Hi, our lab needs a table-top humanoid robot for the gait and gesture experiments: two legs that really walk, two arms, and hands that can grip something small. Every student group builds its own and keeps it running, so plan on about 50 a year. Parts should come to no more than 150 euros per robot. How you make it and where you buy is up to you, but a student has to be able to change a dead motor at the bench with hand tools.

It has to fit our camera rig, so keep it under 180 mm tall and under 180 mm wide with the arms hanging. Aim for 400 g, because they do fall off tables. It walks forward on a flat table, indoors, and each foot should lift at least 8 mm to clear the taped-down cables. One hand should carry 20 g, also with the arm held straight out to the side. We film poses, so it must be able to hold one for a few minutes without cooking a motor.

No battery, please. It runs on a lead from our bench supplies, which give 6 V and up to 15 A through an XT30 connector. We load code over USB without taking the robot apart, and send commands from a PC over a wireless serial link.

---

**What 400 g and 150 euros leave for motors**

A walker with gripping hands needs about sixteen driven joints. If the whole budget went on motors, that would be 9 euros each, which rules out most servos with a data bus. Standard-size servos of about 40 g would weigh 640 g before anything else is added. So every joint gets the same metal-gear micro servo, the MG90S. It weighs 13.4 g, or 214 g for sixteen. At 6 V it stalls at 210 N mm, and I allow 70 N mm for poses held for minutes.

The finished robot comes to about 482 g, and the loads below use 4.8 N.

**Legs that keep their soles level**

The usual leg has hip, knee and ankle pitch plus two roll axes, which is five servos. It also tips the foot whenever the three pitch angles disagree. I use two parallelograms instead, one above the other. A rod runs from the hip block to the knee frame, and a second from the knee frame to the ankle block. In pitch, frame and sole then stay parallel to the pelvis, and a leg needs only four servos. The price is that the foot can't pitch.

Thigh, shin and rods are all 24 mm between pivots. With the thigh at 45 degrees and the shin at 35, the foot rises 24 × (1 − cos 45°) + 24 × (1 − cos 35°) = 11 mm. Links of 30 mm would lift more, but they add 12 mm of height and a quarter more torque. At 24 mm, one leg carries the robot on 70 N mm up to a thigh angle of 37 degrees (4.8 × 24 × sin 37° = 69). Deeper squats need both legs.

The rod pivots aren't level with the servo shafts: the upper one sits 17.7 mm lower and the lower one 15 mm higher. This keeps 24 to 37 mm between each rod and its link from 15 degrees back to 50 forward. Level pivots would leave only 29 × cos 50° = 19 mm in the lower pair.

**Standing on one foot**

The hip roll axes are 27 mm apart. Torso and arms, about 300 g, act 13.5 mm inboard of the standing hip: 40 N mm. The lifted leg, about 80 g and leaning out 12 degrees, has its centre some 45 mm away and adds 35. That makes 75 N mm, which is too much for a held pose. Standard-size servos at the hips would add over 50 g and a second type to stock, so the arms do the balancing: the one on the standing side goes out 65 degrees before the legs lean, and the other is tucked in. I estimate that this brings the hip to about 50 N mm, or just under 70 with 20 g in the tucked claw.

The sole reaches 13 mm inward from the ankle axis. Weight over that edge asks 4.8 × 13 = 62 N mm of the ankle.

**The servo case as part of the limb**

A bracket round each servo would thicken every limb. Instead the servo loses its bottom cover, and the link has a cup with the same inside in its place. The case's own four screws hold the two together, so the arm spine is only 12.6 mm wide for a 12.2 mm case.

Hanging a limb on the output shaft alone would load the servo's small bearing. Every driven joint is therefore a fork. One cheek is driven, and at the other a 3 mm brass spacer or pin in line with the shaft forms the pivot. The screws are driven home onto the brass, so no thread acts as a bearing. The idler ends below the cup's floor, because the servo's circuit board lies right across the cup.

A horn would add thickness beyond the spline. Instead the driven cheek is split, and a small cap clamps it round the spline over 3.7 mm. Ten printed ribs lie in the spline's grooves. At stall they bear 210 / (2.25 × 10 × 0.3 × 3.1) = 10 MPa.

**Arms**

Each arm has shoulder roll, shoulder pitch, elbow and claw. The two middle servos lie end to end on one spine with 44 mm between shafts, which leaves 1.2 mm between their tab tips.

With the arm out level, 20 g at 127 mm is 25 N mm. With a solid blade on the forearm and closed walls round the jaw, the arm's own weight would add about 49, and 74 is too much for a held pose. So blade and jaw have windows, and only the tips and edges that grip stay whole. The windows take off 4 g some 116 mm from the shoulder, or 0.039 × 116 = 4.5 N mm, and the shoulder roll holds about 69.5.

On one foot, the lighter outstretched arm costs the standing hip 0.039 × 142 = 5.5 N mm, and the lighter tucked one gives back 0.039 × 88 = 3.4. The estimate for the hip includes these 2 N mm.

The arms hang close beside the knees. The controller spreads them 5 degrees more before it swings them past an upright leg.

**Torso and access**

The chest is an open tray for the control board, with a separate back wall and lid. The abdomen is a bay for the supply wires. A hatch at the back covers the USB window and opens with a quarter-turn knob. The switch is in the lid. Its leads and the eye's are long enough for the lid to lift 50 mm before they are unplugged.

**Printing, at fifty a year**

There are 34 different plastic shapes. If a mould cost only 1,000 euros, that would be 680 euros per robot in the first year. Folded metal can't form the cups and splined seats. So all 34 are filament-printed in PETG, which creeps less than PLA in clamps that stay tight beside warm motors. Walls are nearly solid because screws cut their threads in them.

Each piece is turned so that its load runs along the layers where possible: hip blocks lie on their inner side, rods lie flat. Many overhangs grow at 45 degrees. Lugs that overhang more, wide windows, and cups printed on their side, take support. Pivot bores are reamed.

**Supply and looms**

Sixteen stalled servos draw 16 × 0.75 = 12 A, so plug, terminal block and feed are rated at 15 A. Each limb has a resettable 3 A fuse. The logic has its own fuse, diode and 330 µF, and bears a sag of the rail to 4 V. An FR4 board carries a Pro Micro, a pulse driver, a serial radio and the servo headers.

The four leads of a limb share one 5.4 mm sleeve. The claw's lead hangs in a loop of 66 mm, of which the bent elbow takes 55. The supply wires are tied to a bridge in the abdomen, so a tug doesn't reach the board.

**Order of assembly and service**

1. Ream the pivots, melt in the inserts, and screw the servos into their cups.
2. Build each leg's inner cheek, knee frame, upper rod and hip block aside, since those screws face the other leg.
3. Hook that frame onto the pelvis, then add thigh, shin, outer cheek, foot and lower rod.
4. Add abdomen, chest, board, shoulder forks and back wall, then the arms, with the leads of elbow and claw already sleeved and strapped.
5. Sleeve the other leads, plug them all in, then fit lid and hatch.

A knee servo comes out together with its thigh or shin, once the outer cheek and that link's pivot screw are off. A hip servo means taking the leg off.

**Check against the brief**

- Height under 180 mm: met, 163.5 mm.
- Width under 180 mm: met, 159 mm with the arms hanging.
- 400 g: missed, at about 482 g. The near-solid prints make up about 206 g of it. Before release they must lose 82 g, or 40%: the thick ones hollowed away from the screws, and those with 2 mm walls, such as chest and lid, cut open, since they have no core to hollow. The model doesn't have this saving yet. The lighter prints then have to be drop-tested, together with the windowed forearms and jaws, and the lab asked whether it accepts any weight still over 400 g.
- Walking forward and gripping small things: to be tested.
- Foot lift of 8 mm: 11 mm by geometry, before joint play; to be tested.
- 20 g carried while walking: to be tested. The standing hip's 68 N mm against 70 rests on estimated weights, so the parts have to be weighed and that sum redone first.
- 20 g with the arm out level: to be tested. Short holds use about a third of stall. Minutes-long holds take 25 + 49 − 4.5 = 69.5 N mm against 70. That is close, and on estimated weights, so the loaded arm must still be held out for some minutes to check the motor's heat.
- Other held poses: to be tested for heat. One-legged squats beyond 37 degrees are excluded for now: at 50 degrees they ask 4.8 × 24 × sin 50° = 88 N mm. Whether the lab films such poses is still to be asked; if so, the legs need a stronger servo or a robot of at most 380 g.
- No battery, 6 V, 15 A, XT30: met, about 12 A at worst.
- USB and wireless serial: met, through the back window and the radio.
- Motor change with hand tools: to be tested with students. Every servo is held by screws alone, but its lead has to be sleeved afresh and its shaft set with a servo tester. Threads in plastic will wear with repeated changes. The trial has to count how many they bear, and a piece with a stripped thread must be printed anew.
- 50 a year: needs no tooling, but isn't shown yet. As modelled now, it means 50 × 206 g = 10.3 kg of near-solid prints, whose hours have to be worked out against the printers at hand.
- 150 euros: not costed. One cheap servo type, printed parts and standard M2 hardware serve it, but the full parts list, with circuit board and filament, must be priced before release.

Weak spots that I accept:

- There is no yaw axis, so the robot turns by letting its feet slip.
- It sags when the power is off, and its only stop is the lid switch.
- Some joint ranges collide, so the controller must limit them. The ankle may lean 22 degrees with the shin at 20, but only 10 with it at 50.
- The cup depends on the height of the servo's inner board, so try one cup on each new batch of servos.

design.py (build123d, millimetres) builds the pieces and their assembly, and ends with product, the parts list, where each made piece names the folder of its shop programs. Its other words: bodies: what moves as one, the first standing still; joins: how the copies of a body hold; joints: a tree, each at 0 in the pose drawn; stops: copies that meet at the end of a range; loops: pins that close a linkage; cables: drawn only; order: each copy with the way it comes from, and how far; show: about six seconds of the product at work; yearly: how many are made in a year; spec: the ratings, loads, sizes and flows of such a product; drives: what moves each axis; tools: tool points with their payload; balances: it walks, flies, swims or balances. Part 1 of 3:

FILE: design.py
"""A printed table-top biped with sixteen micro servos and parallelogram legs."""
import math
from collections import defaultdict
from functools import cache

from build123d import *


# The servo's own frame: z along the shaft from the case's bottom, x toward the far end.
# Faces mate with the TowerPro MG90S: case 22.8 x 12.2 x 28.5, tabs at 18.5, and 32.5 over its 20-tooth 4.8 spline.
SERVO_L, SERVO_W, SERVO_H, TAB_Z, SPLINE_L = 22.8, 12.2, 28.5, 18.5, 4
NEAR = SERVO_W / 2
FAR = SERVO_L - NEAR
TAB_T, TAB_OUT, TAB_PITCH, TAB_HOLE = 2.5, 4.7, 28, 2.2
FAR_TAB, NEAR_TAB = (FAR - NEAR + TAB_PITCH) / 2, (FAR - NEAR - TAB_PITCH) / 2
TOWER_D, TOWER_H, IDLER_TOWER_D, IDLER_TOWER_X = 11.8, 6, 5.6, 6.6
SPLINE_TOP, OUTPUT_FOOT = SERVO_H + SPLINE_L, SERVO_H - TOWER_H
SPLINE_D, SPLINE_TEETH, TOOTH_H, TOOTH_GAP, SHAFT_HOLE = 4.8, 20, 0.3, 0.6, 2.5
# Each servo loses its bottom cover. Its link has a cup with the same inside in that place, and the case's own four screws hold the two together.
COVER_H, GEAR_CAP_Z, SEAM = 5.5, 17, 0.25
CASE_SCREWS = [(x, y) for x in (1.5 - NEAR, FAR - 1.5) for y in (4.1, -4.1)]
CASE_SCREW_D, CASE_SCREW_L, CASE_HEAD_D, CASE_HEAD_H, CASE_THREAD_L = 1.2, 20, 2.3, 0.8, 4.6
CASE_WALL, CASE_CORNER, SPIGOT_H, MOTOR_X, MOTOR_END, MOTOR_Z = 1, 3.6, 0.8, 9.8, (8, 9.6), 2.6  # what the cover enclosed
PCB_T, SOLDER_H, SOLDER_D, SOLDER_PITCH, POT_LEGS_X, LEAD_PADS_X, MOTOR_TAGS = 0.8, 0.5, 1.2, 2, 4, -2.5, 7  # the servo's own board and its joints
LEAD_W, LEAD_T = 4, 1.2
LEAD_Z = COVER_H - LEAD_T / 2

# What every joint shares
FIT, GAP, LEAD_IN, EASE, HEAD_PLAY = 0.2, 0.3, 0.3, 0.6, 0.1
RIM, CUP_FLOOR, CUP_CORNER = 1.2, CASE_WALL, 1
# The servo's board lies across the whole cup, so every idler ends below the floor. Its screw goes into a heat-set insert
INSERT_D, INSERT_L = 3, 2.5
IDLER_TOP = CUP_FLOOR - GAP
IDLER_SEAT = IDLER_TOP - INSERT_L
# Shoulder, forearm, pelvis and foot hold the idler in a thick floor; spine and leg bar in a boss under the floor, sunk in the idle cheek
IDLER_BOSS_D, IDLER_BOSS_H = 6.4, 1.5
SPINE_BACK, BOSS_ROOM = IDLER_SEAT + IDLER_BOSS_H, IDLER_BOSS_D + 2 * GAP
SEAT = NEAR + FIT
SEAT_END = FAR + FIT
CUP_NEAR, CUP_FAR = NEAR + 0.7, SEAT_END + RIM
POST_END, POST_TOP = FAR_TAB + 2, 3.5
# Every pivot screw is tightened onto a brass spacer tube, and the link turns on that tube in a reamed bore
SPACER_D, SPACER_BORE, PIVOT_BORE, KNUCKLE_BORE, LUG_HOLE = 3, 2.1, 3.1, 3.03, 2.05
SPINE_SPACER, ROD_SPACER, IDLER_SPACER, HINGE_SPACER, KNUCKLE_SPACER = 2.5, 3, 3.5, 5, 7
IDLE_T = IDLER_BOSS_H + SPINE_SPACER - GAP - HEAD_PLAY
IDLE_IN, DRIVE_IN = -GAP, SERVO_H + GAP
IDLE_OUT, DRIVE_OUT = IDLE_IN - IDLE_T, SPLINE_TOP
DRIVE_T = DRIVE_OUT - DRIVE_IN
CHEEK, CAP_TOP, SPLIT, CLAMP_PITCH, SEAT_RIBS = 6, 5.2, 0.3, 7.6, 5
M2, PILOT, CLEAR = 2, 1.6, 2.3
TAB_PILOT, CLAMP_PILOT, CLAMP_PILOT_L, CLAMP_CLEAR = 1.6, 1.3, 5, 1.8
SPOT_D, SPOT_H = 4.2, 0.4  # spot faces give the chest's screws two diameters of thread
CASE_CLEAR, CUP_CLEAR, CASE_POCKET, POCKET_H = 1.4, 1.5, 2.6, 1  # the cups have ISO 273 coarse holes for the case screws
TENON_H, TENON_FIT = 0.8, 0.1  # pieces that are screwed face to face are located by a tenon
GROOVE_W, GROOVE_H = 1, 0.6

# Torso, in the robot's frame
WALL = 2
CHEST_X, CHEST_FRONT, CHEST_BACK, CHEST_Z, LID_Z = 24, -30.5, 35, 125.3, 156.3
CHEST_IN, LID_TOP, BACK_T = CHEST_X - WALL, LID_Z + WALL, 2.4
BACK_IN = CHEST_BACK - BACK_T
ARMOUR_HOLES = [(x, z) for x in (19.8, -19.8) for z in (129.3, 139)]
RIB_X, RIB_W, RIB_Z = 18.8, 5, 135
SIDE_PAD_T, SIDE_PAD_Y, SIDE_PAD_TOP = 2, 20, 133.5
BACK_SCREW_Y, BACK_SCREW_LOW, TOP_SCREW_Z, BACK_BLOCK_X, BACK_BLOCK = 29.8, 130, 153.8, 17.4, 2.4
LID_SCREW_X, LID_SCREW_Y, RAIL_X, RAIL_Z = 19.8, 4, 17.4, 151.5
WINDOW_X, WINDOW_Z, LID_TAB_Z = 8, 132.6, 147
LOOM_X, LOOM_Z, LOOM_HOLE = 16.4, 147.4, (5.1, 5.9)
FIN_X, FIN_T, FIN = 20, 1.6, [(12, 0), (16, 4), (18, 4), (22, 0)]
HEAD_X, HEAD_TOP, HEAD_BACK, FACE_T, CHIN_X, CHIN_Z = 16.4, 163.5, -2.5, 3.5, 13, 141.6
HEAD_SCREWS = [(-9, -12), (9, -12)]
EYE_X, EYE_Z, EYE_D, EYE_H, EYE_SLANT = 6, 155, 10, 2, 35
LED_D, LED_FLANGE_D, LED_FLANGE_H = 3, 3.8, 1
SWITCH_Y, SWITCH_BOSS, SWITCH_PITCH, SWITCH_THROW, LEVER, LEVER_H = 19, 3.4, 15, 3, 2.8, 9
SWITCH_BODY, SWITCH_FLANGE = (10.6, 5.7, 5), (19.5, 0.5)
WAIST_X, WAIST_FRONT, WAIST_BACK, WAIST_Z, WAIST_SIDE = 21, -28, 34.5, 107.6, 4.2
WAIST_WINDOWS, WAIST_CROSS = [(-12, -1), (10, 21)], (15.5, 7.3)
WAIST_SCREW_X = WAIST_X - WAIST_SIDE / 2
WAIST_SCREWS = [(x, y) for x in (WAIST_SCREW_X, -WAIST_SCREW_X) for y in (-22, 25)]  # their heads lie clear of the board's soldered pins
WAIST_PEG_Y, WAIST_PEG_D, WAIST_PEG_H, PELVIS_TENON_W = 4.5, 2.4, 1.6, 5
WAIST_CLEAR, WAIST_SLOT = 2.6, 0.6  # the chest's floor has ISO 273 coarse holes for the screws, a hole for the left peg and a slot for the right one
PELVIS_SCREWS = [(x, y) for x in (8, -8) for y in (-2, 4)]
HINGE_Y, HINGE_Z, HINGE_BAR_R, HINGE_X = 37.3, 109.9, 2.3, 16.4

# The hatch and its catch; heights except CATCH_Z count from the hinge
HATCH_R, HATCH_NOTCH, HATCH_RAMP, HATCH_SKIN = 2.7, 5, 13, 2.2
HATCH_X = HINGE_X + HINGE_SPACER - HEAD_PLAY
HATCH_IN = CHEST_BACK + GAP - HINGE_Y
HATCH_SHOULDER, HATCH_NECK, NECK_X, LIP_T, LIP_Y = 19.5, 38.5, 11, 2.4, -11
LIP_Z = LID_TOP + GAP - HINGE_Z
HATCH_PANEL = [(15, 16), (7.6, 34), (-7.6, 34), (-15, 16)]
CATCH_Z, PEG_D, SPINDLE_D, SPINDLE_FLATS, COLLAR_D, BIT_W, BIT_L, BIT_T = 151.5, 4, 5, 4, 7.4, 3, 4.6, 2.6
BIT_RAMP, PEG_BORE, PEG_THREAD_L = 0.6, 2.1, 5.6
KNOB_D, KNOB_T, GRIP_W, GRIP_H, SOCKET_H, KNOB_HOLE = 16, 2.6, 5.5, 4, 2.4, 1.4
CATCH_TURN, STOP_R, STOP_D, STOP_H, STOP_FROM = 90, 6.2, 2.2, 1.1, 225  # a lug under the knob runs in a groove of the hatch, from shut to free
RING_CORD, RING_GAP, RING_SEAT = 1.5, 1.2, 9  # a 5 x 1.5 O-ring under the knob keeps the catch set

# Arms: x outward and z up from the shoulder's roll axis, y from the pitch axis
SHOULDER_X, SHOULDER_Z, PITCH_DROP, UPPER_ARM, CLAW_X, CLAW_DROP = 42.5, 144.5, 24.5, 44, 4.5, 23.5
ARM_SPREAD, ARM_SWING = 3.5, 2
ROLL_SERVO_Y, ARM_SERVO_X = -10.7, -0.8
FORK_BASE, FORK_TOP, FORK_BOTTOM, FORK_END = 3, 6.6, -7.2, 6.2
FORK_SCREWS = [(y, z) for y in (-7.5, 11.5) for z in (3.5, -3.5)]
FORK_TENON_Y, FORK_TENON = 2, (6, 11)
BLOCK_FLOOR, BLOCK_BRIDGE = -10, -7.2
STRAP_MID, STRAP_PITCH, STRAP_W, STRAP_H = 8.4, 11, 6.5, 6
FOREARM_TOP, FOREARM_FLARE, JAW_OUT, JAW_T = -13.5, -11, 25.7, 3.6
FIXED_JAW = [(7, -31), (14.5, -38), (13, -57.5), (8, -65.5), (0.5, -59), (-7, -65.5)]
FIXED_JAW_HEEL, PRONG_BEVEL = -59, 4
FIXED_JAW_WINDOW = [(-8.8, -33.5), (4.3, -33.5), (10.4, -39.2), (9.5, -53.5), (-8.8, -53.5)]  # the windows of both jaws spare the shoulder 4.5 N mm
JAW_TOP, JAW_BACK, JAW_MOUTH, JAW_CREASE, JAW_WALL, JAW_THROAT = -9.5, -7, 16.4, 5.7, 1.8, -13.5
JAW_SIDE = [(JAW_MOUTH, JAW_TOP), (JAW_MOUTH - 0.6, -42.5), (JAW_CREASE, -40.5), (JAW_BACK, -27), (JAW_BACK, JAW_TOP)]
JAW_WINDOW = [(13, -17.5), (12.7, -38), (7.2, -37), (-3.5, -25.6), (-3.5, -17.5)]
JAW_WINDOW_Y, JAW_BACK_WINDOWS = (-9.1, 18.1), [((JAW_BACK, -5), (-24, JAW_THROAT)), ((-4.5, 3.5), (-39, -26))]
JAW_TAPER, JAW_LUG_TOP, JAW_LUG_EAVES, JAW_LUG_BOTTOM = (1.7, 6), 7.5, 4.5, -14.5

# Legs, in the robot's frame: two parallelograms of equal links, with the knee between them
HIP_X, HIP_Z, ANKLE_X, ANKLE_Z, LEG_ROLL_Y = 13.5, 86, 15, 10.3, -5
LEG_Y, HIP_PIVOT_Z, LINK, KNEE_H, LEG_SERVO_X = -22, 87.5, 24, 30, 9.5
THIGH_Z = HIP_PIVOT_Z - LINK
SHIN_Z, KNEE_Z = THIGH_Z - KNEE_H, THIGH_Z - KNEE_H / 2
ANKLE_PIVOT_Z = SHIN_Z - LINK
UPPER_ROD, LOWER_ROD, ROD_W, ROD_BOSS, ROD_BOSS_L, ROD_PILOT_L = (10.5, 69.8), (7, 48.5), 5.4, 2.8, 7, 6
ROD_T = ROD_SPACER - GAP - HEAD_PLAY
KNUCKLE_R, BAR_NECK, LUG_T = 3.2, 4.4, 3
LUG_PAD, PAD_ROOM = 1, 0.8  # a pad behind the knuckle gives the pivot screw two diameters of thread in the inner lug
KNUCKLE_L = LUG_PAD + KNUCKLE_SPACER - 2 * FIT
LUG_IN = LEG_SERVO_X - FIT
PAD_FACE = LUG_IN + LUG_PAD
LUG_OUT = PAD_FACE + KNUCKLE_SPACER
LEG_IN, LEG_OUT = LUG_IN - LUG_T, LUG_OUT + LUG_T
PELVIS_X, PELVIS_R, PELVIS_HOLE_Z, PELVIS_WEB = 20, 1.5, 99.5, 2.6
HIP_TOP, HIP_CROWN, HOOD_Y, HOOD_Z, HIP_FLOOR, HIP_BOTTOM = 5.5, 2, -14, 2.6, -13.2, -17.7
HIP_BEVEL_OUT, HIP_BEVEL_IN, HIP_GUSSET = 6.5, 3.5, -10
HIP_HEEL = 2  # a bevel that clears the knob of the open hatch
KNEE_T, KNEE_FRONT, KNEE_REAR, KNEE_SCREWS, GUARD_HOLES, INNER_CHEEK_T = 5, -7.5, 6.5, (-5, 2.5), (17.8, 27.3), 3
KNEE_TAIL, KNEE_MEMBER = 25, 4.6
KNEE_TENON_Y, KNEE_TENON = -1, (11.6, KNEE_T)  # keys the frame into both cheeks; the outer one takes both servos' torque
KNEE_PIN_L = 3  # thigh and shin turn on tapped brass pins that are screwed to the inner cheek
KNEE_PIN_SEAT = IDLER_TOP - KNEE_PIN_L
KNEE_WINDOW = [(14.8, -2.5), (32, -2.5), (32, 4.5), (16.5, 24), (14, 24)]
ANKLE_IN, ANKLE_HEEL, ANKLE_ROOF, ANKLE_UNDER, ANKLE_BROW = 8.5, 14.4, 17.6, 11, (-3, 10.5)
SOLE_X, SOLE_Y, SOLE_T, FOOT_POST_L = (2, 39.5), (-31.5, 30), 2.2, 6
TOE_H, TOE_L, TOE_R, TOE_BACK, TOE_SLOPE = 4.8, 4, 2.4, 1.2, 3.5

# Looms and electrics
LOOM_D, BRANCH_D, WIRE_D, SUPPLY_WIRE_D, SUPPLY_D, LEAD_BEND = 5.4, 4.6, 1.2, 2.2, 4.4, 3.6
CLIP, CLIP_BASE_T, CLIP_COVER_T, CLIP_SCREW, CLIP_WAY = 14.5, 4.85, 3.95, 4.9, (5.4, 4.5)  # the strap's arch squeezes its loom like these ways
TIE_W, TIE_T, TIE_HEAD, TIE_PITCH = 2.5, 0.8, 3.2, 4.8
RELIEF_Y, RELIEF_W, RELIEF_GAP = -7, 6.6, 1.2  # the bridge that the supply wires are tied to, between the front side windows
RELIEF_TOP = WAIST_Z + WALL + RELIEF_GAP + WALL
BOARD_X, BOARD_Y, BOARD_T, BOARD_BOSS, BOARD_HOLE = 18.4, (-27.5, 26.5), 1.6, 2.5, 2.2  # it lifts out between the ribs once the lid is off
BOARD_Z = CHEST_Z + WALL + BOARD_BOSS
BOARD_SCREWS = [(x, y) for x in (14.2, -14.2) for y in (-23.8, 23.8)]
PIN, HEADER_X, HEADER_Y, HEADER_WAYS, HEADER_H, PIN_H, PLUG_H = 2.54, 14.4, 8, 8, 2.5, 6, 14
MODULE, MODULE_Y, MODULE_LIFT, MODULE_PINS, MODULE_ROWS = (18, 33), 10, 4.3, 12, 15.24  # Pro Micro
RADIO, RADIO_AT, RADIO_LIFT = (27, 13), (-16.5, -14.5), 11
EYE_SOCKET, SWITCH_SOCKET, JST, JST_PITCH, JST_PLUG_H = (15, -16.5), (15, -9), (5.9, 4.5, 6), 2, 8  # JST PH
INLET_Y, INLET_PITCH, INLET_HOLE = -23.5, 4.8, 1.6
TERMINAL, TERMINAL_PITCH = (20, 17, 9), 8

X, Y, Z = Vector(1, 0, 0), Vector(0, 1, 0), Vector(0, 0, 1)
ADD, CUT, KEEP = Mode.ADD, Mode.SUBTRACT, Mode.INTERSECT
LOW, UP = (Align.MIN,) * 3, (Align.CENTER, Align.CENTER, Align.MIN)


# Features
def block(xs, ys, zs, mode=ADD):
    """A box between two values of x, of y and of z."""
    with Locations((min(xs), min(ys), min(zs))):
        Box(*(abs(b - a) for a, b in (xs, ys, zs)), align=LOW, mode=mode)


def both(half):
    return -half, half


def prism(axis, span, corners, mode=ADD):
    """An outline drawn across an axis, extruded along it over the span. A third number rounds that corner."""
    plane = {"x": Plane.YZ.offset(span[0]), "y": Plane.XZ.offset(-span[0]), "z": Plane.XY.offset(span[0])}[axis]
    with BuildSketch(plane) as outline:
        Polygon(*[c[:2] for c in corners], align=None)
        for u, v, radius in (c for c in corners if len(c) == 3):
            fillet(outline.vertices().sort_by_distance((u, v, 0))[0], radius)
    extrude(outline.sketch, span[1] - span[0], dir={"x": X, "y": Y, "z": Z}[axis], mode=mode)


def boss(at, way, d, length, mode=ADD):
    with Locations(Plane(at, z_dir=way)):
        Cylinder(d / 2, length, align=UP, mode=mode)


def bore(at, way, d, depth, lead=LEAD_IN):
    """A hole from a face inward, with a lead-in at its mouth."""
    boss(at, way, d, depth, CUT)
    if lead:
        with Locations(Plane(at, z_dir=way)):
            Cone(d / 2 + lead, d / 2, lead, align=UP, mode=CUT)


def spot_faced(at, way, depth):
    """A clearance hole with its screw's head let in a little."""
    boss(at, way, CLEAR, depth, CUT)
    boss(at, way, SPOT_D, SPOT_H, CUT)


def cross_groove(face, half_w, half_h):
    """The X that is sunk into the armour."""
    with BuildSketch(face) as cross:
        for turn in both(math.degrees(math.atan2(half_h, half_w))):
            SlotCenterToCenter(2 * math.hypot(half_w, half_h), GROOVE_W, rotation=turn)
    extrude(cross.sketch, -GROOVE_H, mode=CUT)


def spot(frame, x=0, y=0, z=0):
    return frame.from_local_coords((x, y, z))


def carried(place, frame):
    return Plane(place * frame.location)


def tenon(face, size):
    """A low key with a chamfered tip, standing on a face."""
    with BuildSketch(face) as key:
        Rectangle(*size)
    extrude(key.sketch, TENON_H - LEAD_IN)
    with BuildSketch(face.offset(TENON_H - LEAD_IN)) as tip:
        Rectangle(*size)
    extrude(tip.sketch, LEAD_IN, taper=45)


def mortise(face, size, floor_play=FIT):
    """The recess for the tenon that stands on that same face."""
    with Locations(face):
        Box(*(side + 2 * TENON_FIT for side in size), TENON_H + floor_play, align=UP, mode=CUT)


def ease(face, reach, half):
    """A lead-in on the edge that something slides in past. The face's x points at that edge, and its z into the material."""
    with BuildSketch(Plane(face.origin, x_dir=face.x_dir, z_dir=-face.y_dir)) as corner:
        Polygon((reach - EASE, 0), (reach, 0), (reach, EASE), align=None)
    extrude(corner.sketch, half, both=True, mode=CUT)


def clamp_frame(servo, toward):
    """On the inner face of the driven cheek, x toward the cap."""
    return Plane(spot(servo, z=DRIVE_IN), x_dir=toward, z_dir=servo.z_dir)


def spline_section(face, grooves):
    """The 4.8 servo spline, with those of its grooves that are counted here from the face's x."""
    with BuildSketch(face) as section:
        Circle(SPLINE_D / 2)
        with Locations(*[Rot(Z=k * 360 / SPLINE_TEETH) * Pos(SPLINE_D / 2, 0) for k in grooves]):
            Polygon((-TOOTH_H, 0), (0, -TOOTH_GAP / 2), (0, TOOTH_GAP / 2), align=None, mode=CUT)
    return section.sketch


def spline_seat(clamp):
    """The bore for the whole length of the spline. Five ribs in each half lie in its grooves and carry the torque; the clamp only keeps them there."""
    ribs = [half + k - SEAT_RIBS // 2 for half in (0, SPLINE_TEETH // 2) for k in range(SEAT_RIBS)]
    extrude(spline_section(clamp, ribs), DRIVE_T, mode=CUT)
    with Locations(clamp):
        Cone(SPLINE_D / 2 + FIT, SPLINE_D / 2 - TOOTH_H - HEAD_PLAY, EASE, align=UP, mode=CUT)


def driven_cheek(servo, toward):
    """Splits a cheek through its bore, leaving a step for the cap and pilots for the two clamp screws."""
    clamp = clamp_frame(servo, toward)
    with Locations(clamp), Locations((-SPLIT, 0, 0)):
        Box(2 * CHEEK, 2 * (CHEEK + FIT), DRIVE_T, align=(Align.MIN, Align.CENTER, Align.MIN), mode=CUT)
    spline_seat(clamp)
    ease(clamp, -SPLIT, CHEEK + FIT)
    for y in both(CLAMP_PITCH / 2):
        bore(spot(clamp, -SPLIT, y, DRIVE_T / 2), -clamp.x_dir, CLAMP_PILOT, CLAMP_PILOT_L, FIT)


def idle_cheek(servo, mouth, reach, back=IDLER_SEAT, spacer=IDLER_SPACER):
    """The bore that turns on the idler's spacer, room for its screw's head, and a lead-in where the fork opens."""
    head = spot(servo, z=IDLER_SEAT - spacer + HEAD_PLAY)
    boss(head, -servo.z_dir, SPOT_D, POCKET_H, CUT)
    bore(head, servo.z_dir, PIVOT_BORE, IDLE_T)
    ease(Plane(spot(servo, z=back + IDLE_IN), x_dir=mouth, z_dir=-servo.z_dir), reach, CUP_NEAR + WALL)


def spine_cheek(servo, reach):
    """An idle cheek beside the arm's spine, whose boss slides in from the rear along a channel."""
    idle_cheek(servo, Y, reach, SPINE_BACK, SPINE_SPACER)
    floor = Plane(spot(servo, z=IDLER_SEAT + IDLE_IN), x_dir=Y, z_dir=-servo.z_dir)
    with BuildSketch(floor) as channel, Locations((reach / 2, 0)):
        SlotCenterToCenter(reach, BOSS_ROOM)
    extrude(channel.sketch, -IDLER_BOSS_H, mode=CUT)
    ease(floor, reach, BOSS_ROOM / 2)


def case_bore(face, less=0):
    """The opening in the bottom of a servo's case, between its four screw posts."""
    with BuildSketch(face) as opening:
        with Locations((SERVO_L / 2 - NEAR, 0)):
            Rectangle(SERVO_L - 2 * (CASE_WALL + less), SERVO_W - 2 * (CASE_WALL + less))
        chamfer(opening.vertices(), CASE_CORNER - less / 2)
    return opening.sketch


def servo_cup(servo, back=IDLER_SEAT, boss_h=0, idler=INSERT_D):
    """Hollows a link to the flat-floored inside of the MG90S cover, with a notch that grips the lead, four screw holes, and the idler's hole in its back."""
    rim, seat = servo.offset(COVER_H), servo.offset(back - boss_h)
    extrude(case_bore(rim), CUP_FLOOR + LEAD_IN - COVER_H, mode=CUT)
    extrude(case_bore(servo.offset(CUP_FLOOR + LEAD_IN)), -LEAD_IN, taper=45, mode=CUT)
    extrude(case_bore(rim.offset(-LEAD_IN)), LEAD_IN, taper=-45, mode=CUT)
    with Locations(rim), Locations((-NEAR, 0, 0)):
        Box(2 * WALL, LEAD_W + 2 * FIT, LEAD_T + HEAD_PLAY, align=(Align.CENTER, Align.CENTER, Align.MAX), mode=CUT)
    if boss_h:
        boss(spot(servo, z=back), -servo.z_dir, IDLER_BOSS_D, boss_h - FIT)
        with Locations(seat):
            Cone(IDLER_BOSS_D / 2 - FIT, IDLER_BOSS_D / 2, FIT, align=UP)
    bore(seat.origin, servo.z_dir, idler, CUP_FLOOR - back + boss_h, FIT)
    for x, y in CASE_SCREWS:
        boss(spot(servo, x, y, back), servo.z_dir, CASE_POCKET, POCKET_H - back, CUT)
        boss(spot(servo, x, y), servo.z_dir, CUP_CLEAR, COVER_H, CUT)


def tab_pilot(servo, x=FAR_TAB):
    bore(spot(servo, x, 0, TAB_Z), -servo.z_dir, TAB_PILOT, 7)


def mirrored(piece):
    with BuildPart() as other:
        add(mirror(piece, about=Plane.YZ, mode=Mode.PRIVATE))
    return other.part


# Where each servo lies, in the frame of the pieces that hold it or are driven by it
ROLL_SERVO = Plane((0, ROLL_SERVO_Y, 0), x_dir=X, z_dir=Y)
PITCH_SERVO = Plane((ARM_SERVO_X, 0, -PITCH_DROP), x_dir=-Z, z_dir=X)
ELBOW_SERVO = Plane((ARM_SERVO_X, 0, 0), x_dir=Z, z_dir=X)
CLAW_SERVO = Plane((CLAW_X, ROLL_SERVO_Y, -CLAW_DROP), x_dir=X, z_dir=Y)
HIP_SERVO = Plane((0, LEG_ROLL_Y, 0), x_dir=Z, z_dir=Y)
ANKLE_SERVO = Plane((0, LEG_ROLL_Y, 0), x_dir=X, z_dir=Y)
THIGH_SERVO = Plane((LEG_SERVO_X, 0, KNEE_H / 2), x_dir=Z, z_dir=X)
SHIN_SERVO = Plane((LEG_SERVO_X, 0, -KNEE_H / 2), x_dir=-Z, z_dir=X)


def layers(bottom, back=0):
    """Along a servo's shaft: the idle cheek, the holder's cup and the driven cheek."""
    face = bottom + back
    return (face + IDLE_OUT, face + IDLE_IN), (face, bottom + COVER_H), (bottom + DRIVE_IN, bottom + DRIVE_OUT)


ROLL_IDLE, ROLL_CUP, ROLL_DRIVE = layers(ROLL_SERVO_Y, IDLER_SEAT)
ARM_IDLE, _, ARM_DRIVE = layers(ARM_SERVO_X, SPINE_BACK)
LEG_IDLE, LEG_CUP, LEG_DRIVE = layers(LEG_ROLL_Y, IDLER_SEAT)
KNEE_IDLE, _, KNEE_DRIVE = layers(LEG_SERVO_X)

# Where the tenons stand
FORK_TENON_Z = FORK_BOTTOM + FORK_TENON[1] / 2
PELVIS_TENON = Plane((0, LEG_CUP[0] + TAB_Z / 2, WAIST_Z)), (PELVIS_TENON_W, TAB_Z)
INNER_TENON, OUTER_TENON = (Plane((x, KNEE_TENON_Y, 0), x_dir=Y, z_dir=way) for x, way in ((KNEE_IDLE[1], -X), (KNEE_DRIVE[0], X)))


# Torso
@cache
def make_chest():
    floor = CHEST_Z + WALL
    with BuildPart() as chest:
        block(both(CHEST_X), (CHEST_FRONT, BACK_IN), (CHEST_Z, LID_Z))
        block(both(CHEST_IN), (CHEST_FRONT + WALL, BACK_IN), (floor, LID_Z), CUT)
        for s in (1, -1):
            block((s * CHEST_X, s * (CHEST_X + SIDE_PAD_T)), (SIDE_PAD_Y, BACK_IN), (CHEST_Z, SIDE_PAD_TOP))
            for y in {y for y, _ in FORK_SCREWS}:  # ribs behind the fork screws
                prism("y", (y - RIB_W / 2, y + RIB_W / 2), [(s * CHEST_IN, RIB_Z), (s * RIB_X, RIB_Z + CHEST_IN - RIB_X), (s * RIB_X, RAIL_Z - FIT), (s * CHEST_IN, RAIL_Z - FIT)])
            for y, z in FORK_SCREWS:
                bore((s * CHEST_X, y, SHOULDER_Z + z), -s * X, PILOT, CHEST_X - RIB_X)
            for y in (LID_SCREW_Y, BACK_SCREW_Y):
                spot_faced((s * CHEST_X, y, TOP_SCREW_Z), -s * X, WALL)
            spot_faced((s * (CHEST_X + SIDE_PAD_T), BACK_SCREW_Y, BACK_SCREW_LOW), -s * X, WALL + SIDE_PAD_T)
            spot_faced((s * LID_SCREW_X, CHEST_FRONT, TOP_SCREW_Z), Y, WALL)
            mortise(Plane((s * CHEST_X, FORK_TENON_Y, SHOULDER_Z + FORK_TENON_Z), x_dir=Y, z_dir=-s * X), FORK_TENON)
        bore((WAIST_SCREW_X, WAIST_PEG_Y, CHEST_Z), Z, WAIST_PEG_D + FIT, WALL)
        with BuildSketch(Plane((-WAIST_SCREW_X, WAIST_PEG_Y, CHEST_Z + LEAD_IN))) as slot:
            SlotCenterToCenter(WAIST_SLOT, WAIST_PEG_D + FIT)
        extrude(slot.sketch, WALL - LEAD_IN, mode=CUT)
        extrude(slot.sketch, -LEAD_IN, taper=-45, mode=CUT)
        for x, z in ARMOUR_HOLES:
            bore((x, CHEST_FRONT, z), Y, PILOT, WALL, 0)
        for x, y in BOARD_SCREWS:
            boss((x, y, floor), Z, 5, BOARD_BOSS)
            bore((x, y, BOARD_Z), -Z, PILOT, BOARD_BOSS + WALL)
        for x, y in WAIST_SCREWS:
            bore((x, y, floor), -Z, WAIST_CLEAR, WALL, 0)
        # the way of the supply wires, and the notch for the eye's leads
        block(both(INLET_PITCH + 2.5), (INLET_Y - 2, INLET_Y + 7), (CHEST_Z, floor), CUT)
        block((EYE_X - 2.5, EYE_X + 2.5), (CHEST_FRONT, CHEST_FRONT + WALL), (EYE_Z - 2.5, LID_Z), CUT)
    return chest.part


@cache
def make_back_wall():
    with BuildPart() as wall:
        block(both(CHEST_X), (BACK_IN, CHEST_BACK), (CHEST_Z, LID_Z))
        with BuildSketch(Plane.XZ.offset(-CHEST_BACK)):
            with Locations((LOOM_X, LOOM_Z), (-LOOM_X, LOOM_Z)):
                Ellipse(*LOOM_HOLE)
        extrude(amount=BACK_T, mode=CUT)
        block(both(WINDOW_X), (BACK_IN, CHEST_BACK), (WINDOW_Z, LID_Z), CUT)
        for s in (1, -1):
            for z, top in ((TOP_SCREW_Z, LID_Z), (BACK_SCREW_LOW, BACK_SCREW_LOW + BACK_BLOCK)):  # screw blocks, rounded where the loom passes
                inner, outer, bottom = s * BACK_BLOCK_X, s * (CHEST_IN - FIT), z - BACK_BLOCK
                prism("y", (BACK_SCREW_Y - BACK_BLOCK, BACK_IN), [(inner, top), (inner, bottom, 1.2), (outer, bottom), (outer, top)])
                ease(Plane((outer, BACK_SCREW_Y, z), x_dir=-Y, z_dir=-s * X), BACK_BLOCK, 2 * BACK_BLOCK)
                bore((outer, BACK_SCREW_Y, z), -s * X, PILOT, CHEST_IN - FIT - BACK_BLOCK_X, FIT)
    return wall.part


@cache
def make_lid():
    front = CHEST_FRONT + WALL + FIT
    with BuildPart() as lid:
        block(both(CHEST_X), (CHEST_FRONT, CHEST_BACK), (LID_Z, LID_TOP))
        block(both(WINDOW_X - FIT), (BACK_IN, CHEST_BACK), (LID_TAB_Z, LID_Z))
        for s in (1, -1):
            prism("x", (s * FIN_X, s * (FIN_X + FIN_T)), [(y, LID_TOP + z) for y, z in FIN])
            # rails that locate the lid and take its screws
            prism("x", (s * RAIL_X, s * (CHEST_IN - FIT)), [(front, LID_Z), (front, RAIL_Z + 0.5), (front + 0.5, RAIL_Z), (LID_SCREW_Y + 3, RAIL_Z), (LID_SCREW_Y + 3 + LID_Z - RAIL_Z, LID_Z)])
            bore((s * LID_SCREW_X, front, TOP_SCREW_Z), Y, PILOT, 5, FIT)
            bore((s * (CHEST_IN - FIT), LID_SCREW_Y, TOP_SCREW_Z), -s * X, PILOT, CHEST_IN - FIT - RAIL_X, FIT)
            # pads for the switch
            prism("x", (s * (SWITCH_PITCH / 2 - 2.2), s * (SWITCH_PITCH / 2 + 2.2)), [(SWITCH_Y - 3, LID_Z), (SWITCH_Y - 3, LID_Z - SWITCH_BOSS), (SWITCH_Y + 3, LID_Z - SWITCH_BOSS), (SWITCH_Y + 3 + SWITCH_BOSS, LID_Z)])
            bore((s * SWITCH_PITCH / 2, SWITCH_Y, LID_Z - SWITCH_BOSS), Z, PILOT, SWITCH_BOSS + WALL - 0.4, FIT)
        block(both((LEVER + SWITCH_THROW) / 2 + GAP), (SWITCH_Y - LEVER / 2 - GAP, SWITCH_Y + LEVER / 2 + GAP), (LID_Z, LID_TOP), CUT)
        for x, y in HEAD_SCREWS:
            bore((x, y, LID_Z), Z, CLEAR, WALL, 0)
        # the catch's keyhole
        bore((0, CHEST_BACK, CATCH_Z), -Y, PEG_D + 1, BACK_T)
        block(both(BIT_W / 2 + 0.5), (BACK_IN - BIT_T - 1, CHEST_BACK), (CATCH_Z, CATCH_Z + BIT_L + 0.6), CUT)
    return lid.part


@cache
def make_head():
    face = CHEST_FRONT - FACE_T
    with BuildPart() as head:
        block(both(HEAD_X), (face, HEAD_BACK), (LID_TOP, HEAD_TOP))
        prism("y", (face, CHEST_FRONT), [(HEAD_X, LID_TOP), (CHIN_X, CHIN_Z), (-CHIN_X, CHIN_Z), (-HEAD_X, LID_TOP)])
        boss((-EYE_X, face, EYE_Z), -Y, EYE_D, EYE_H)
        chamfer(head.faces().sort_by(Axis.Y)[0].edges(), 0.8)
        with BuildSketch(Plane((-EYE_X, face - EYE_H, EYE_Z), x_dir=X, z_dir=-Y)):
            Rectangle(GROOVE_W, EYE_D + 1, rotation=EYE_SLANT)
        extrude(amount=-GROOVE_H, mode=CUT)
        # seat of a 3 mm LED
        bore((EYE_X, CHEST_FRONT, EYE_Z), -Y, LED_D + 0.1, FACE_T, 0)
        bore((EYE_X, CHEST_FRONT, EYE_Z), -Y, LED_FLANGE_D + FIT, LED_FLANGE_H)
        for x, y in HEAD_SCREWS:
            bore((x, y, LID_TOP), Z, PILOT, 4.5)
    return head.part


@cache
def make_abdomen():
    floor = WAIST_Z + WALL
    with BuildPart() as waist:
        block(both(WAIST_X), (WAIST_FRONT, WAIST_BACK), (WAIST_Z, CHEST_Z))
        block(both(WAIST_X - WAIST_SIDE), (WAIST_FRONT + WALL, WAIST_BACK), (floor, CHEST_Z), CUT)
        for window in WAIST_WINDOWS:
            block(both(WAIST_X), window, (floor, CHEST_Z), CUT)
        block(both(HINGE_X), (WAIST_BACK, HINGE_Y), (WAIST_Z, floor))
        boss((-HINGE_X, HINGE_Y, HINGE_Z), X, 2 * HINGE_BAR_R, 2 * HINGE_X)
        cross_groove(Plane((0, WAIST_FRONT, (WAIST_Z + CHEST_Z) / 2), x_dir=X, z_dir=-Y), *WAIST_CROSS)
        for s in (1, -1):
            bore((s * HINGE_X, HINGE_Y, HINGE_Z), -s * X, PILOT, 6.5, FIT)
            boss((s * WAIST_SCREW_X, WAIST_PEG_Y, CHEST_Z), Z, WAIST_PEG_D, WAIST_PEG_H)
        chamfer(waist.edges().group_by(Axis.Z)[-1], LEAD_IN)
        mortise(*PELVIS_TENON)
        for x, y in WAIST_SCREWS:
            bore((x, y, CHEST_Z), -Z, PILOT, 7)
        for x, y in PELVIS_SCREWS:
            bore((x, y, floor), -Z, CLEAR, WALL, 0)
        block(both(RELIEF_W / 2), [RELIEF_Y + y for y in both(TIE_W / 2 + WALL)], (floor, RELIEF_TOP))
        block(both(RELIEF_W / 2), [RELIEF_Y + y for y in both(TIE_W / 2 + FIT)], (floor, floor + RELIEF_GAP), CUT)
    return waist.part


@cache
def make_pelvis():
    bottom, roof = HIP_Z - CUP_NEAR, HIP_Z + SEAT_END
    with BuildPart() as pelvis:
        prism("y", LEG_CUP, [(PELVIS_X, WAIST_Z), (PELVIS_X, bottom, PELVIS_R), (-PELVIS_X, bottom, PELVIS_R), (-PELVIS_X, WAIST_Z)])
        block(both(HIP_X - SEAT), (LEG_CUP[0] + PELVIS_WEB, LEG_CUP[1]), (bottom, roof), CUT)
        block(both(PELVIS_X), (LEG_ROLL_Y, LEG_ROLL_Y + TAB_Z), (roof, WAIST_Z))
        tenon(*PELVIS_TENON)
        for x in both(HIP_X):
            servo = carried(Pos(x, 0, HIP_Z), HIP_SERVO)
            servo_cup(servo)
            tab_pilot(servo)
        bore((0, LEG_CUP[0], PELVIS_HOLE_Z), Y, PILOT, PELVIS_WEB, 0)
        for x, y in PELVIS_SCREWS:
            bore((x, y, WAIST_Z), -Z, PILOT, WAIST_Z - roof)
    return pelvis.part


@cache
def make_hatch():
    top, skin = LIP_Z + LIP_T, HATCH_R - HATCH_SKIN
    half = [(HATCH_X, 0), (HATCH_X, HATCH_SHOULDER), (NECK_X, HATCH_NECK), (NECK_X, top)]
    with BuildPart() as hatch:
        prism("y", (HATCH_IN, HATCH_R), half + [(-x, z) for x, z in reversed(half)])
        boss((-HATCH_X, 0, 0), X, 2 * HATCH_R, 2 * HATCH_X)
        block(both(NECK_X), (LIP_Y, HATCH_IN), (LIP_Z, top))
        prism("x", both(HINGE_X + GAP), [(HATCH_R, -HATCH_R), (HATCH_R, HATCH_NOTCH), (HATCH_R - RIM, HATCH_NOTCH), (HATCH_IN, HATCH_RAMP), (-HATCH_R, HATCH_RAMP), (-HATCH_R, -HATCH_R)], CUT)
        prism("y", (HATCH_IN, skin), HATCH_PANEL, CUT)
        block(both(NECK_X - RIM), (HATCH_IN, skin), (HATCH_NECK - 2, LIP_Z), CUT)
        bore((0, skin, CATCH_Z - HINGE_Z), Y, SPINDLE_D + GAP, HATCH_SKIN)
        play = math.degrees(FIT / STOP_R)
        with BuildSketch(Plane((0, HATCH_R, CATCH_Z - HINGE_Z), x_dir=-X, z_dir=Y)):
            with BuildLine() as sweep_of_lug:
                CenterArc((0, 0), STOP_R, STOP_FROM + play, CATCH_TURN - 2 * play)
            SlotArc(sweep_of_lug.edge(), STOP_D + 2 * FIT)
        extrude(amount=-STOP_H - FIT, mode=CUT)
        for s in (1, -1):
            bore((s * HATCH_X, 0, 0), -s * X, PIVOT_BORE, HATCH_X - HINGE_X)
    return hatch.part


# The catch's pieces count z outward from the hatch's outer face.
KNOB_Z = FIT
SPINDLE_END = RING_GAP + SOCKET_H


@cache
def make_catch_peg():
    """The knob's screw runs down its whole length and threads into the bit, so that steel takes the pull on the hatch."""
    bit = BACK_IN - GAP - HINGE_Y - HATCH_R
    side = [(BIT_W / 2, bit - BIT_T), (BIT_W / 2, bit - BIT_RAMP), (BIT_W / 2 - BIT_RAMP, bit)]
    with BuildPart() as peg:
        boss((0, 0, bit - BIT_T), Z, PEG_D, BIT_T - bit)
        prism("x", (0, BIT_L), side + [(-y, z) for y, z in reversed(side)])
        with Locations((0, 0, -HATCH_SKIN - 2.4)):
            Cone(PEG_D / 2, COLLAR_D / 2, 1.7, align=UP)
        boss((0, 0, -HATCH_SKIN), -Z, COLLAR_D, 0.7)
        boss((0, 0, -HATCH_SKIN), Z, SPINDLE_D, HATCH_SKIN + SPINDLE_END)
        for s in (1, -1):  # flats that the knob turns it by
            block(both(SPINDLE_D), (s * SPINDLE_FLATS / 2, s * SPINDLE_D), (SPINDLE_END - SOCKET_H - FIT, SPINDLE_END), CUT)
        boss((0, 0, bit - BIT_T), Z, PILOT, PEG_THREAD_L, CUT)
        bore((0, 0, SPINDLE_END), -Z, PEG_BORE, SPINDLE_END - bit + BIT_T - PEG_THREAD_L, FIT)
    return peg.part


@cache
def make_catch_knob():
    top = KNOB_Z + KNOB_T + GRIP_H
    with BuildPart() as knob:
        boss((0, 0, KNOB_Z), Z, KNOB_D, KNOB_T)
        prism("x", both(GRIP_W / 2), [(-KNOB_D / 2 - 2, KNOB_Z), (KNOB_D / 2 - 0.5, KNOB_Z), (KNOB_D / 2 - 0.5, top, 2), (-KNOB_D / 2 + 1, top, 1), (-KNOB_D / 2 - 2, KNOB_Z + KNOB_T)])
        boss((0, 0, KNOB_Z), Z, RING_SEAT, RING_GAP - KNOB_Z, CUT)
        with BuildSketch(Plane.XY.offset(SPINDLE_END)):
            Circle((SPINDLE_D + FIT) / 2)
            Rectangle(KNOB_D, SPINDLE_FLATS + FIT, mode=KEEP)
        extrude(amount=-SOCKET_H, mode=CUT)
        block(both(GRIP_W), both(2.2), (SPINDLE_END + RIM, top), CUT)
        bore((0, 0, SPINDLE_END + RIM), -Z, CLEAR, RIM, 0)
        bore((STOP_R, 0, KNOB_Z + KNOB_T), -Z, KNOB_HOLE, KNOB_T / 2, 0)
        boss((X * STOP_R).rotate(Axis.Z, STOP_FROM) + Z * KNOB_Z, -Z, STOP_D, KNOB_Z + STOP_H)
        chamfer(knob.faces().sort_by(Axis.Z)[0].edges(), FIT)
    return knob.part


# Arms
@cache
def make_clamp_cap():
    with BuildPart() as cap:
        prism("z", (0, DRIVE_T), [(SPLIT, -CHEEK), (CAP_TOP, -CHEEK, 0.6), (CAP_TOP, CHEEK, 0.6), (SPLIT, CHEEK)])
        spline_seat(Plane.XY)
        for y in both(CLAMP_PITCH / 2):
            bore((CAP_TOP, y, DRIVE_T / 2), -X, CLAMP_CLEAR, CAP_TOP, 0)
    return cap.part

@cache
def make_left_shoulder_fork():
    root = CHEST_X - SHOULDER_X
    with BuildPart() as fork:
        block((root, root + FORK_BASE), (ROLL_IDLE[0], ROLL_DRIVE[1]), (FORK_BOTTOM, FORK_TOP))
        prism("y", ROLL_IDLE, [(root, FORK_BOTTOM), (FORK_END, FORK_BOTTOM, 5), (FORK_END, FORK_TOP, 5), (root, FORK_TOP)])
        prism("y", ROLL_DRIVE, [(root, FORK_BOTTOM), (CHEEK - 1, FORK_BOTTOM), (CHEEK, -CHEEK / 2), (CHEEK, CAP_TOP), (-CHEEK - 1, CAP_TOP), (root + 5, FORK_TOP + 1), (root, FORK_TOP + 1)])
        tenon(Plane((root, FORK_TENON_Y, FORK_TENON_Z), x_dir=Y, z_dir=-X), FORK_TENON)
        idle_cheek(ROLL_SERVO, X, FORK_END)
        driven_cheek(ROLL_SERVO, Z)
        for y, z in FORK_SCREWS:
            bore((root + FORK_BASE, y, z), -X, CLEAR, FORK_BASE, 0)
    return fork.part


@cache
def make_right_shoulder_fork():
    return mirrored(make_left_shoulder_fork())


@cache
def make_left_shoulder():
    front, back, end = ROLL_CUP[0], ROLL_SERVO_Y + TAB_Z, -PITCH_DROP - CHEEK
    with BuildPart() as shoulder:
        prism("y", ROLL_CUP, [(ARM_IDLE[0], BLOCK_FLOOR), (CUP_FAR, BLOCK_FLOOR), (CUP_FAR, SEAT), (-CUP_NEAR, SEAT, CUP_CORNER), (-CUP_NEAR, -SEAT)])
        block((ARM_IDLE[0], POST_END), (front, back), (BLOCK_FLOOR, -SEAT))
        block((SEAT_END, POST_END), (front, back), (-SEAT, POST_TOP))
        block((POST_END, ARM_DRIVE[1]), (-CHEEK, CAP_TOP), (BLOCK_FLOOR, BLOCK_BRIDGE))
        prism("x", ARM_DRIVE, [(-CHEEK, BLOCK_FLOOR), (-CHEEK, end, 1), (CAP_TOP, end), (CAP_TOP, BLOCK_FLOOR)])
        prism("x", ARM_IDLE, [(-CHEEK, BLOCK_FLOOR), (-CHEEK, end + 0.5, 3), (CHEEK, end + 0.5, 3), (CHEEK, BLOCK_FLOOR)])
        servo_cup(ROLL_SERVO)
        tab_pilot(ROLL_SERVO)
        spine_cheek(PITCH_SERVO, CHEEK)
        driven_cheek(PITCH_SERVO, Y)
    return shoulder.part


@cache
def make_right_shoulder():
    return mirrored(make_left_shoulder())


@cache
def make_arm_spine():
    half = UPPER_ARM / 2
    with BuildPart() as spine:
        prism("z", (SPINE_BACK, COVER_H), [(x * (half + CUP_NEAR), y * SEAT, CUP_CORNER) for x, y in ((-1, -1), (1, -1), (1, 1), (-1, 1))])
        block(both(half - SEAT_END), both(SEAT), (0, TAB_Z))
        for s in (1, -1):
            servo = Plane((s * half, 0, 0), x_dir=-s * X, z_dir=Z)
            servo_cup(servo, SPINE_BACK, IDLER_BOSS_H)
            tab_pilot(servo)
            bore((0, SEAT, STRAP_MID + s * STRAP_PITCH / 2), -Y, PILOT, 6)
    return spine.part


@cache
def make_loom_strap():
    half, arch, crown = STRAP_PITCH / 2 + 2.3, CLIP_WAY[0] / 2, CLIP_WAY[1]
    with BuildPart() as strap:
        prism("y", both(STRAP_W / 2), [(-half, 0), (-half, STRAP_H, 0.4), (half, STRAP_H, 0.4), (half, 0), (arch, 0), (arch, crown, 2), (-arch, crown, 2), (-arch, 0)])
        mouths = [edge for edge in strap.edges() if abs(edge.center().X) <= arch + FIT and abs(edge.center().Y) > FIT and edge.center().Z < crown + FIT]
        chamfer(mouths, LEAD_IN)
        for x in both(STRAP_PITCH / 2):
            bore((x, 0, STRAP_H), -Z, CLEAR, STRAP_H, 0)
    return strap.part


@cache
def make_left_forearm():
    front, back = ROLL_CUP[0], ROLL_SERVO_Y + TAB_Z
    under, wrist, wall = SEAT - CLAW_DROP, -SEAT - CLAW_DROP, CLAW_X + SEAT_END
    blade, tip = JAW_OUT - JAW_T, min(z for _, z in FIXED_JAW)
    cheek = [(FOREARM_FLARE, under), (FOREARM_FLARE, FOREARM_TOP), (-CHEEK, 0), (-CHEEK + 1.5, CHEEK)]
    with BuildPart() as forearm:
        prism("x", (blade, JAW_OUT), [(front, wrist), (back, wrist), *FIXED_JAW, (front, FIXED_JAW_HEEL)])
        prism("y", (front, -2 * front), [(JAW_OUT, tip + PRONG_BEVEL), (JAW_OUT, tip), (blade + RIM, tip)], CUT)
        prism("x", (blade, JAW_OUT), [(y, z, 1) for y, z in FIXED_JAW_WINDOW], CUT)
        block((wall, JAW_OUT), (front, back), (wrist, FOREARM_TOP))
        prism("y", ROLL_CUP, [(CLAW_X - CUP_NEAR, FOREARM_TOP), (CLAW_X - CUP_NEAR, wrist, CUP_CORNER), (wall, wrist), (wall, FOREARM_TOP)])
        block((ARM_IDLE[0], JAW_OUT), (front, CAP_TOP), (under, FOREARM_TOP))
        block((JAW_OUT, ARM_DRIVE[1]), (FOREARM_FLARE, CAP_TOP), (under, FOREARM_TOP))
        prism("x", ARM_DRIVE, [*cheek, (CAP_TOP, CHEEK), (CAP_TOP, under)])
        prism("x", ARM_IDLE, [*cheek, (CAP_TOP, CHEEK, 3), (CAP_TOP, under)])
        spine_cheek(ELBOW_SERVO, CAP_TOP)
        driven_cheek(ELBOW_SERVO, Y)
        servo_cup(CLAW_SERVO)
        tab_pilot(CLAW_SERVO)
    return forearm.part


@cache
def make_right_forearm():
    return mirrored(make_left_forearm())


@cache
def make_left_jaw():
    front, back, tip = ROLL_IDLE[1], ROLL_DRIVE[1], JAW_SIDE[1][1]

    def plan(wall, mouth):
        share = (mouth - JAW_CREASE) / (JAW_MOUTH - JAW_CREASE)
        a, b = front + wall, back - wall
        return [(JAW_BACK + wall, a), (JAW_CREASE, a), (mouth, a + share * JAW_TAPER[0]), (mouth, b - share * JAW_TAPER[1]), (JAW_CREASE, b), (JAW_BACK + wall, b)]

    with BuildPart() as hollow:
        prism("z", (tip, JAW_TOP), plan(JAW_WALL, JAW_MOUTH + 1))
        prism("y", (front, back), [(JAW_MOUTH + 1, JAW_TOP), (JAW_MOUTH + 1, tip + JAW_WALL), *[(x + JAW_WALL / 2, z + JAW_WALL) for x, z in JAW_SIDE[2:4]], (JAW_BACK, JAW_TOP)], KEEP)
    with BuildPart() as jaw:
        prism("y", (front, back), JAW_SIDE)
        prism("z", (tip, JAW_TOP), plan(0, JAW_MOUTH), KEEP)
        add(hollow.part, mode=CUT)
        prism("y", (front, back), [(x, z, 1) for x, z in JAW_WINDOW], CUT)  # through both sides
        for xs, zs in JAW_BACK_WINDOWS:
            block(xs, JAW_WINDOW_Y, zs, CUT)
        block((JAW_BACK, JAW_BACK + JAW_WALL), (front + JAW_WALL, ROLL_DRIVE[0]), (JAW_THROAT, JAW_TOP), CUT)
        prism("y", ROLL_IDLE, [(JAW_BACK, JAW_LUG_BOTTOM, 3.5), (-JAW_BACK, JAW_LUG_BOTTOM, 3.5), (-JAW_BACK, JAW_LUG_EAVES, 3), (0, JAW_LUG_TOP, 4), (JAW_BACK, JAW_LUG_EAVES, 3)])
        prism("y", ROLL_DRIVE, [(JAW_BACK, JAW_THROAT), (CAP_TOP, JAW_THROAT), (CAP_TOP, CHEEK), (JAW_BACK, CHEEK, 1)])
        idle_cheek(ROLL_SERVO, X, -JAW_BACK)
        driven_cheek(ROLL_SERVO, X)
    return jaw.part


@cache
def make_right_jaw():
    return mirrored(make_left_jaw())


# Legs
def pivot_lugs(x, z, top, gusset):
    """The two lugs that take a leg bar's knuckle, about a roll axis at x. The pivot screw passes the outer one, and draws both onto the knuckle's spacer."""
    root = LEG_IDLE[1]
    for span, reach in (((LEG_IN - x, LUG_IN - x), gusset), ((LUG_OUT - x, LEG_OUT - x), z + math.copysign(KNUCKLE_R + 0.6, gusset))):
        way = math.copysign(KNUCKLE_R, gusset)
        prism("x", span, [(root, top), (LEG_Y, z - way), (LEG_Y, z + way), (LEG_IDLE[0], reach), (root, reach)])
        boss((span[0], LEG_Y, z), X, 2 * KNUCKLE_R, span[1] - span[0])
    boss((LUG_IN - x, LEG_Y, z), X, 2 * KNUCKLE_R, LUG_PAD)
    for face, way in ((PAD_FACE, -X), (LUG_OUT, X)):
        ease(Plane((face - x, LEG_Y, z), x_dir=-Y, z_dir=way), KNUCKLE_R, KNUCKLE_R)
    bore((LEG_OUT - x, LEG_Y, z), -X, LUG_HOLE, LUG_T, FIT)
    bore((PAD_FACE - x, LEG_Y, z), -X, PILOT, LUG_PAD + LUG_T, FIT)


@cache
def make_left_hip():
    inner, outer, (front, back) = LEG_IN - HIP_X, LEG_OUT - HIP_X, LEG_IDLE
    rod_y, rod_z, pivot = UPPER_ROD[0], UPPER_ROD[1] - HIP_Z, HIP_PIVOT_Z - HIP_Z
    eaves = HIP_TOP - HIP_CROWN
    with BuildPart() as hip:
        prism("x", (inner, outer), [(HOOD_Y, HIP_TOP + FIT), (HOOD_Y, HOOD_Z), (front, HOOD_Z), (front, HIP_BOTTOM + HIP_BEVEL_OUT), (front + HIP_BEVEL_OUT, HIP_BOTTOM), (LEG_DRIVE[1], HIP_BOTTOM),
                                    (LEG_DRIVE[1], HIP_FLOOR), (back + HIP_BEVEL_IN, HIP_FLOOR), (back, HIP_FLOOR + HIP_BEVEL_IN), (back, HIP_TOP + FIT)])
        with BuildSketch(Plane.XZ.offset(-back)):
            with BuildLine():
                ThreePointArc((inner, eaves), ((inner + outer) / 2, HIP_TOP), (outer, eaves))
                Polyline((outer, eaves), (outer, HIP_TOP + RIM), (inner, HIP_TOP + RIM), (inner, eaves))
            make_face()
        extrude(amount=back - HOOD_Y, dir=-Y, mode=CUT)
        pivot_lugs(HIP_X, pivot, eaves, HIP_GUSSET)
        prism("y", LEG_DRIVE, [(inner, HIP_FLOOR), (outer, HIP_FLOOR), (outer, HIP_GUSSET), (CAP_TOP - 1, -CHEEK - FIT), (0, CHEEK), (inner, CHEEK, 3)])
        prism("z", (HIP_BOTTOM, HIP_FLOOR), [(inner, LEG_DRIVE[1] - HIP_HEEL), (inner + HIP_HEEL, LEG_DRIVE[1]), (inner, LEG_DRIVE[1])], CUT)
        boss((inner, rod_y, rod_z), X, 2 * ROD_BOSS, ROD_BOSS_L)
        bore((inner, rod_y, rod_z), X, PILOT, ROD_PILOT_L, FIT)
        idle_cheek(HIP_SERVO, Z, HIP_TOP)
        driven_cheek(HIP_SERVO, X)
    return hip.part


@cache
def make_right_hip():
    return mirrored(make_left_hip())


@cache
def make_leg_bar():
    """Thigh and shin alike."""
    relief, end = LINK - KNUCKLE_R - PAD_ROOM, LINK + KNUCKLE_R
    with BuildPart() as bar:
        prism("z", (0, COVER_H), [(-CUP_NEAR, -SEAT, CUP_CORNER), (CUP_FAR, -SEAT), (CUP_FAR, SEAT), (-CUP_NEAR, SEAT, CUP_CORNER)])
        prism("z", (0, BAR_NECK), [(CUP_FAR, -SEAT), (LINK, -KNUCKLE_R), (LINK, KNUCKLE_R), (CUP_FAR, SEAT)])
        boss((LINK, 0, 0), Z, 2 * KNUCKLE_R, KNUCKLE_L)
        chamfer(bar.faces().sort_by(Axis.Z)[-1].edges(), LEAD_IN)
        prism("y", both(SEAT), [(relief - LUG_PAD, 0), (relief, LUG_PAD), (end, LUG_PAD), (end, 0)], CUT)
        bore((LINK, 0, KNUCKLE_L), -Z, KNUCKLE_BORE, KNUCKLE_L)
        servo_cup(Plane.XY, 0, IDLER_BOSS_H, PIVOT_BORE)
    return bar.part


@cache
def make_knee_outer_cheek():
    end, step = KNEE_H / 2 + CHEEK, KNEE_H / 2 - CHEEK - FIT
    half = [(KNEE_FRONT, KNEE_T / 2), (-CAP_TOP, step), (-CAP_TOP, end), (CHEEK, end, 1.5), (KNEE_REAR, KNEE_T / 2)]
    with BuildPart() as cheek:
        prism("x", KNEE_DRIVE, half + [(y, -z, *r) for y, z, *r in reversed(half)])
        for servo in (THIGH_SERVO, SHIN_SERVO):
            driven_cheek(servo, -Y)
        mortise(OUTER_TENON, KNEE_TENON, 0)
        for y in KNEE_SCREWS:
            bore((KNEE_DRIVE[1], y, 0), -X, CLEAR, DRIVE_T, 0)
    return cheek.part


@cache
def make_knee_inner_cheek():
    end, face, recess = KNEE_H / 2 + CHEEK - 0.5, KNEE_IDLE[1] - INNER_CHEEK_T, IDLE_IN - IDLER_BOSS_H
    half = [(KNEE_FRONT, KNEE_T / 2), (-CHEEK + 0.5, end, 3), (CHEEK - 0.5, end, 3), (KNEE_REAR, KNEE_T / 2)]
    with BuildPart() as cheek:
        prism("x", (face, KNEE_IDLE[1]), half + [(y, -z, *r) for y, z, *r in reversed(half)])
        for servo in (THIGH_SERVO, SHIN_SERVO):
            bore(spot(servo, z=IDLE_IN), -X, BOSS_ROOM, IDLER_BOSS_H)
            bore(spot(servo, z=recess), -X, PIVOT_BORE + HEAD_PLAY, recess - KNEE_PIN_SEAT, FIT)
            boss(spot(servo, z=IDLE_IN), -X, SPACER_BORE, INNER_CHEEK_T, CUT)
        mortise(INNER_TENON, KNEE_TENON, 0)
        for y in KNEE_SCREWS:
            spot_faced((face, y, 0), X, INNER_CHEEK_T)
    return cheek.part


@cache
def make_left_knee_frame():
    inner, outer = KNEE_IDLE[1], KNEE_DRIVE[0]
    upper, lower = (UPPER_ROD[0] - LEG_Y, UPPER_ROD[1] - LINK - KNEE_Z), (LOWER_ROD[0] - LEG_Y, LOWER_ROD[1] - KNEE_Z)
    back = upper[0] + ROD_BOSS
    with BuildPart() as frame:
        prism("z", both(KNEE_T / 2), [(inner, KNEE_FRONT), (outer, KNEE_FRONT), (outer, KNEE_REAR), (LEG_OUT, KNEE_TAIL), (LEG_OUT, back), (LEG_IN, back), (LEG_IN, KNEE_TAIL + KNEE_MEMBER), (inner, KNEE_TAIL)])
        chamfer(frame.faces().sort_by(Axis.Y)[0].edges().filter_by(Axis.X), 0.6)
        prism("z", both(KNEE_T / 2), [(x, y, 1) for x, y in KNEE_WINDOW], CUT)
        for face in (INNER_TENON, OUTER_TENON):
            tenon(face, KNEE_TENON)
        boss((LEG_IN, *upper), X, 2 * ROD_BOSS, ROD_BOSS_L)
        bore((LEG_IN, *upper), X, PILOT, ROD_PILOT_L, FIT)
        bore((LEG_OUT, *lower), -X, PILOT, ROD_PILOT_L, FIT)
        for y in KNEE_SCREWS:
            bore((inner - TENON_H, y, 0), X, PILOT, 5, FIT)
            bore((outer + TENON_H, y, 0), -X, PILOT, 5.8, FIT)
        for x in GUARD_HOLES:
            bore((x, KNEE_FRONT, 0), Y, PILOT, KNEE_T, 0)
    return frame.part


@cache
def make_right_knee_frame():
    return mirrored(make_left_knee_frame())


@cache
def make_rod():
    with BuildPart() as rod:
        with BuildSketch():
            with Locations((LINK / 2, 0)):
                SlotCenterToCenter(LINK, ROD_W)
        extrude(amount=ROD_T)
        for x in (0, LINK):
            bore((x, 0, ROD_T), -Z, PIVOT_BORE, ROD_T)
    return rod.part
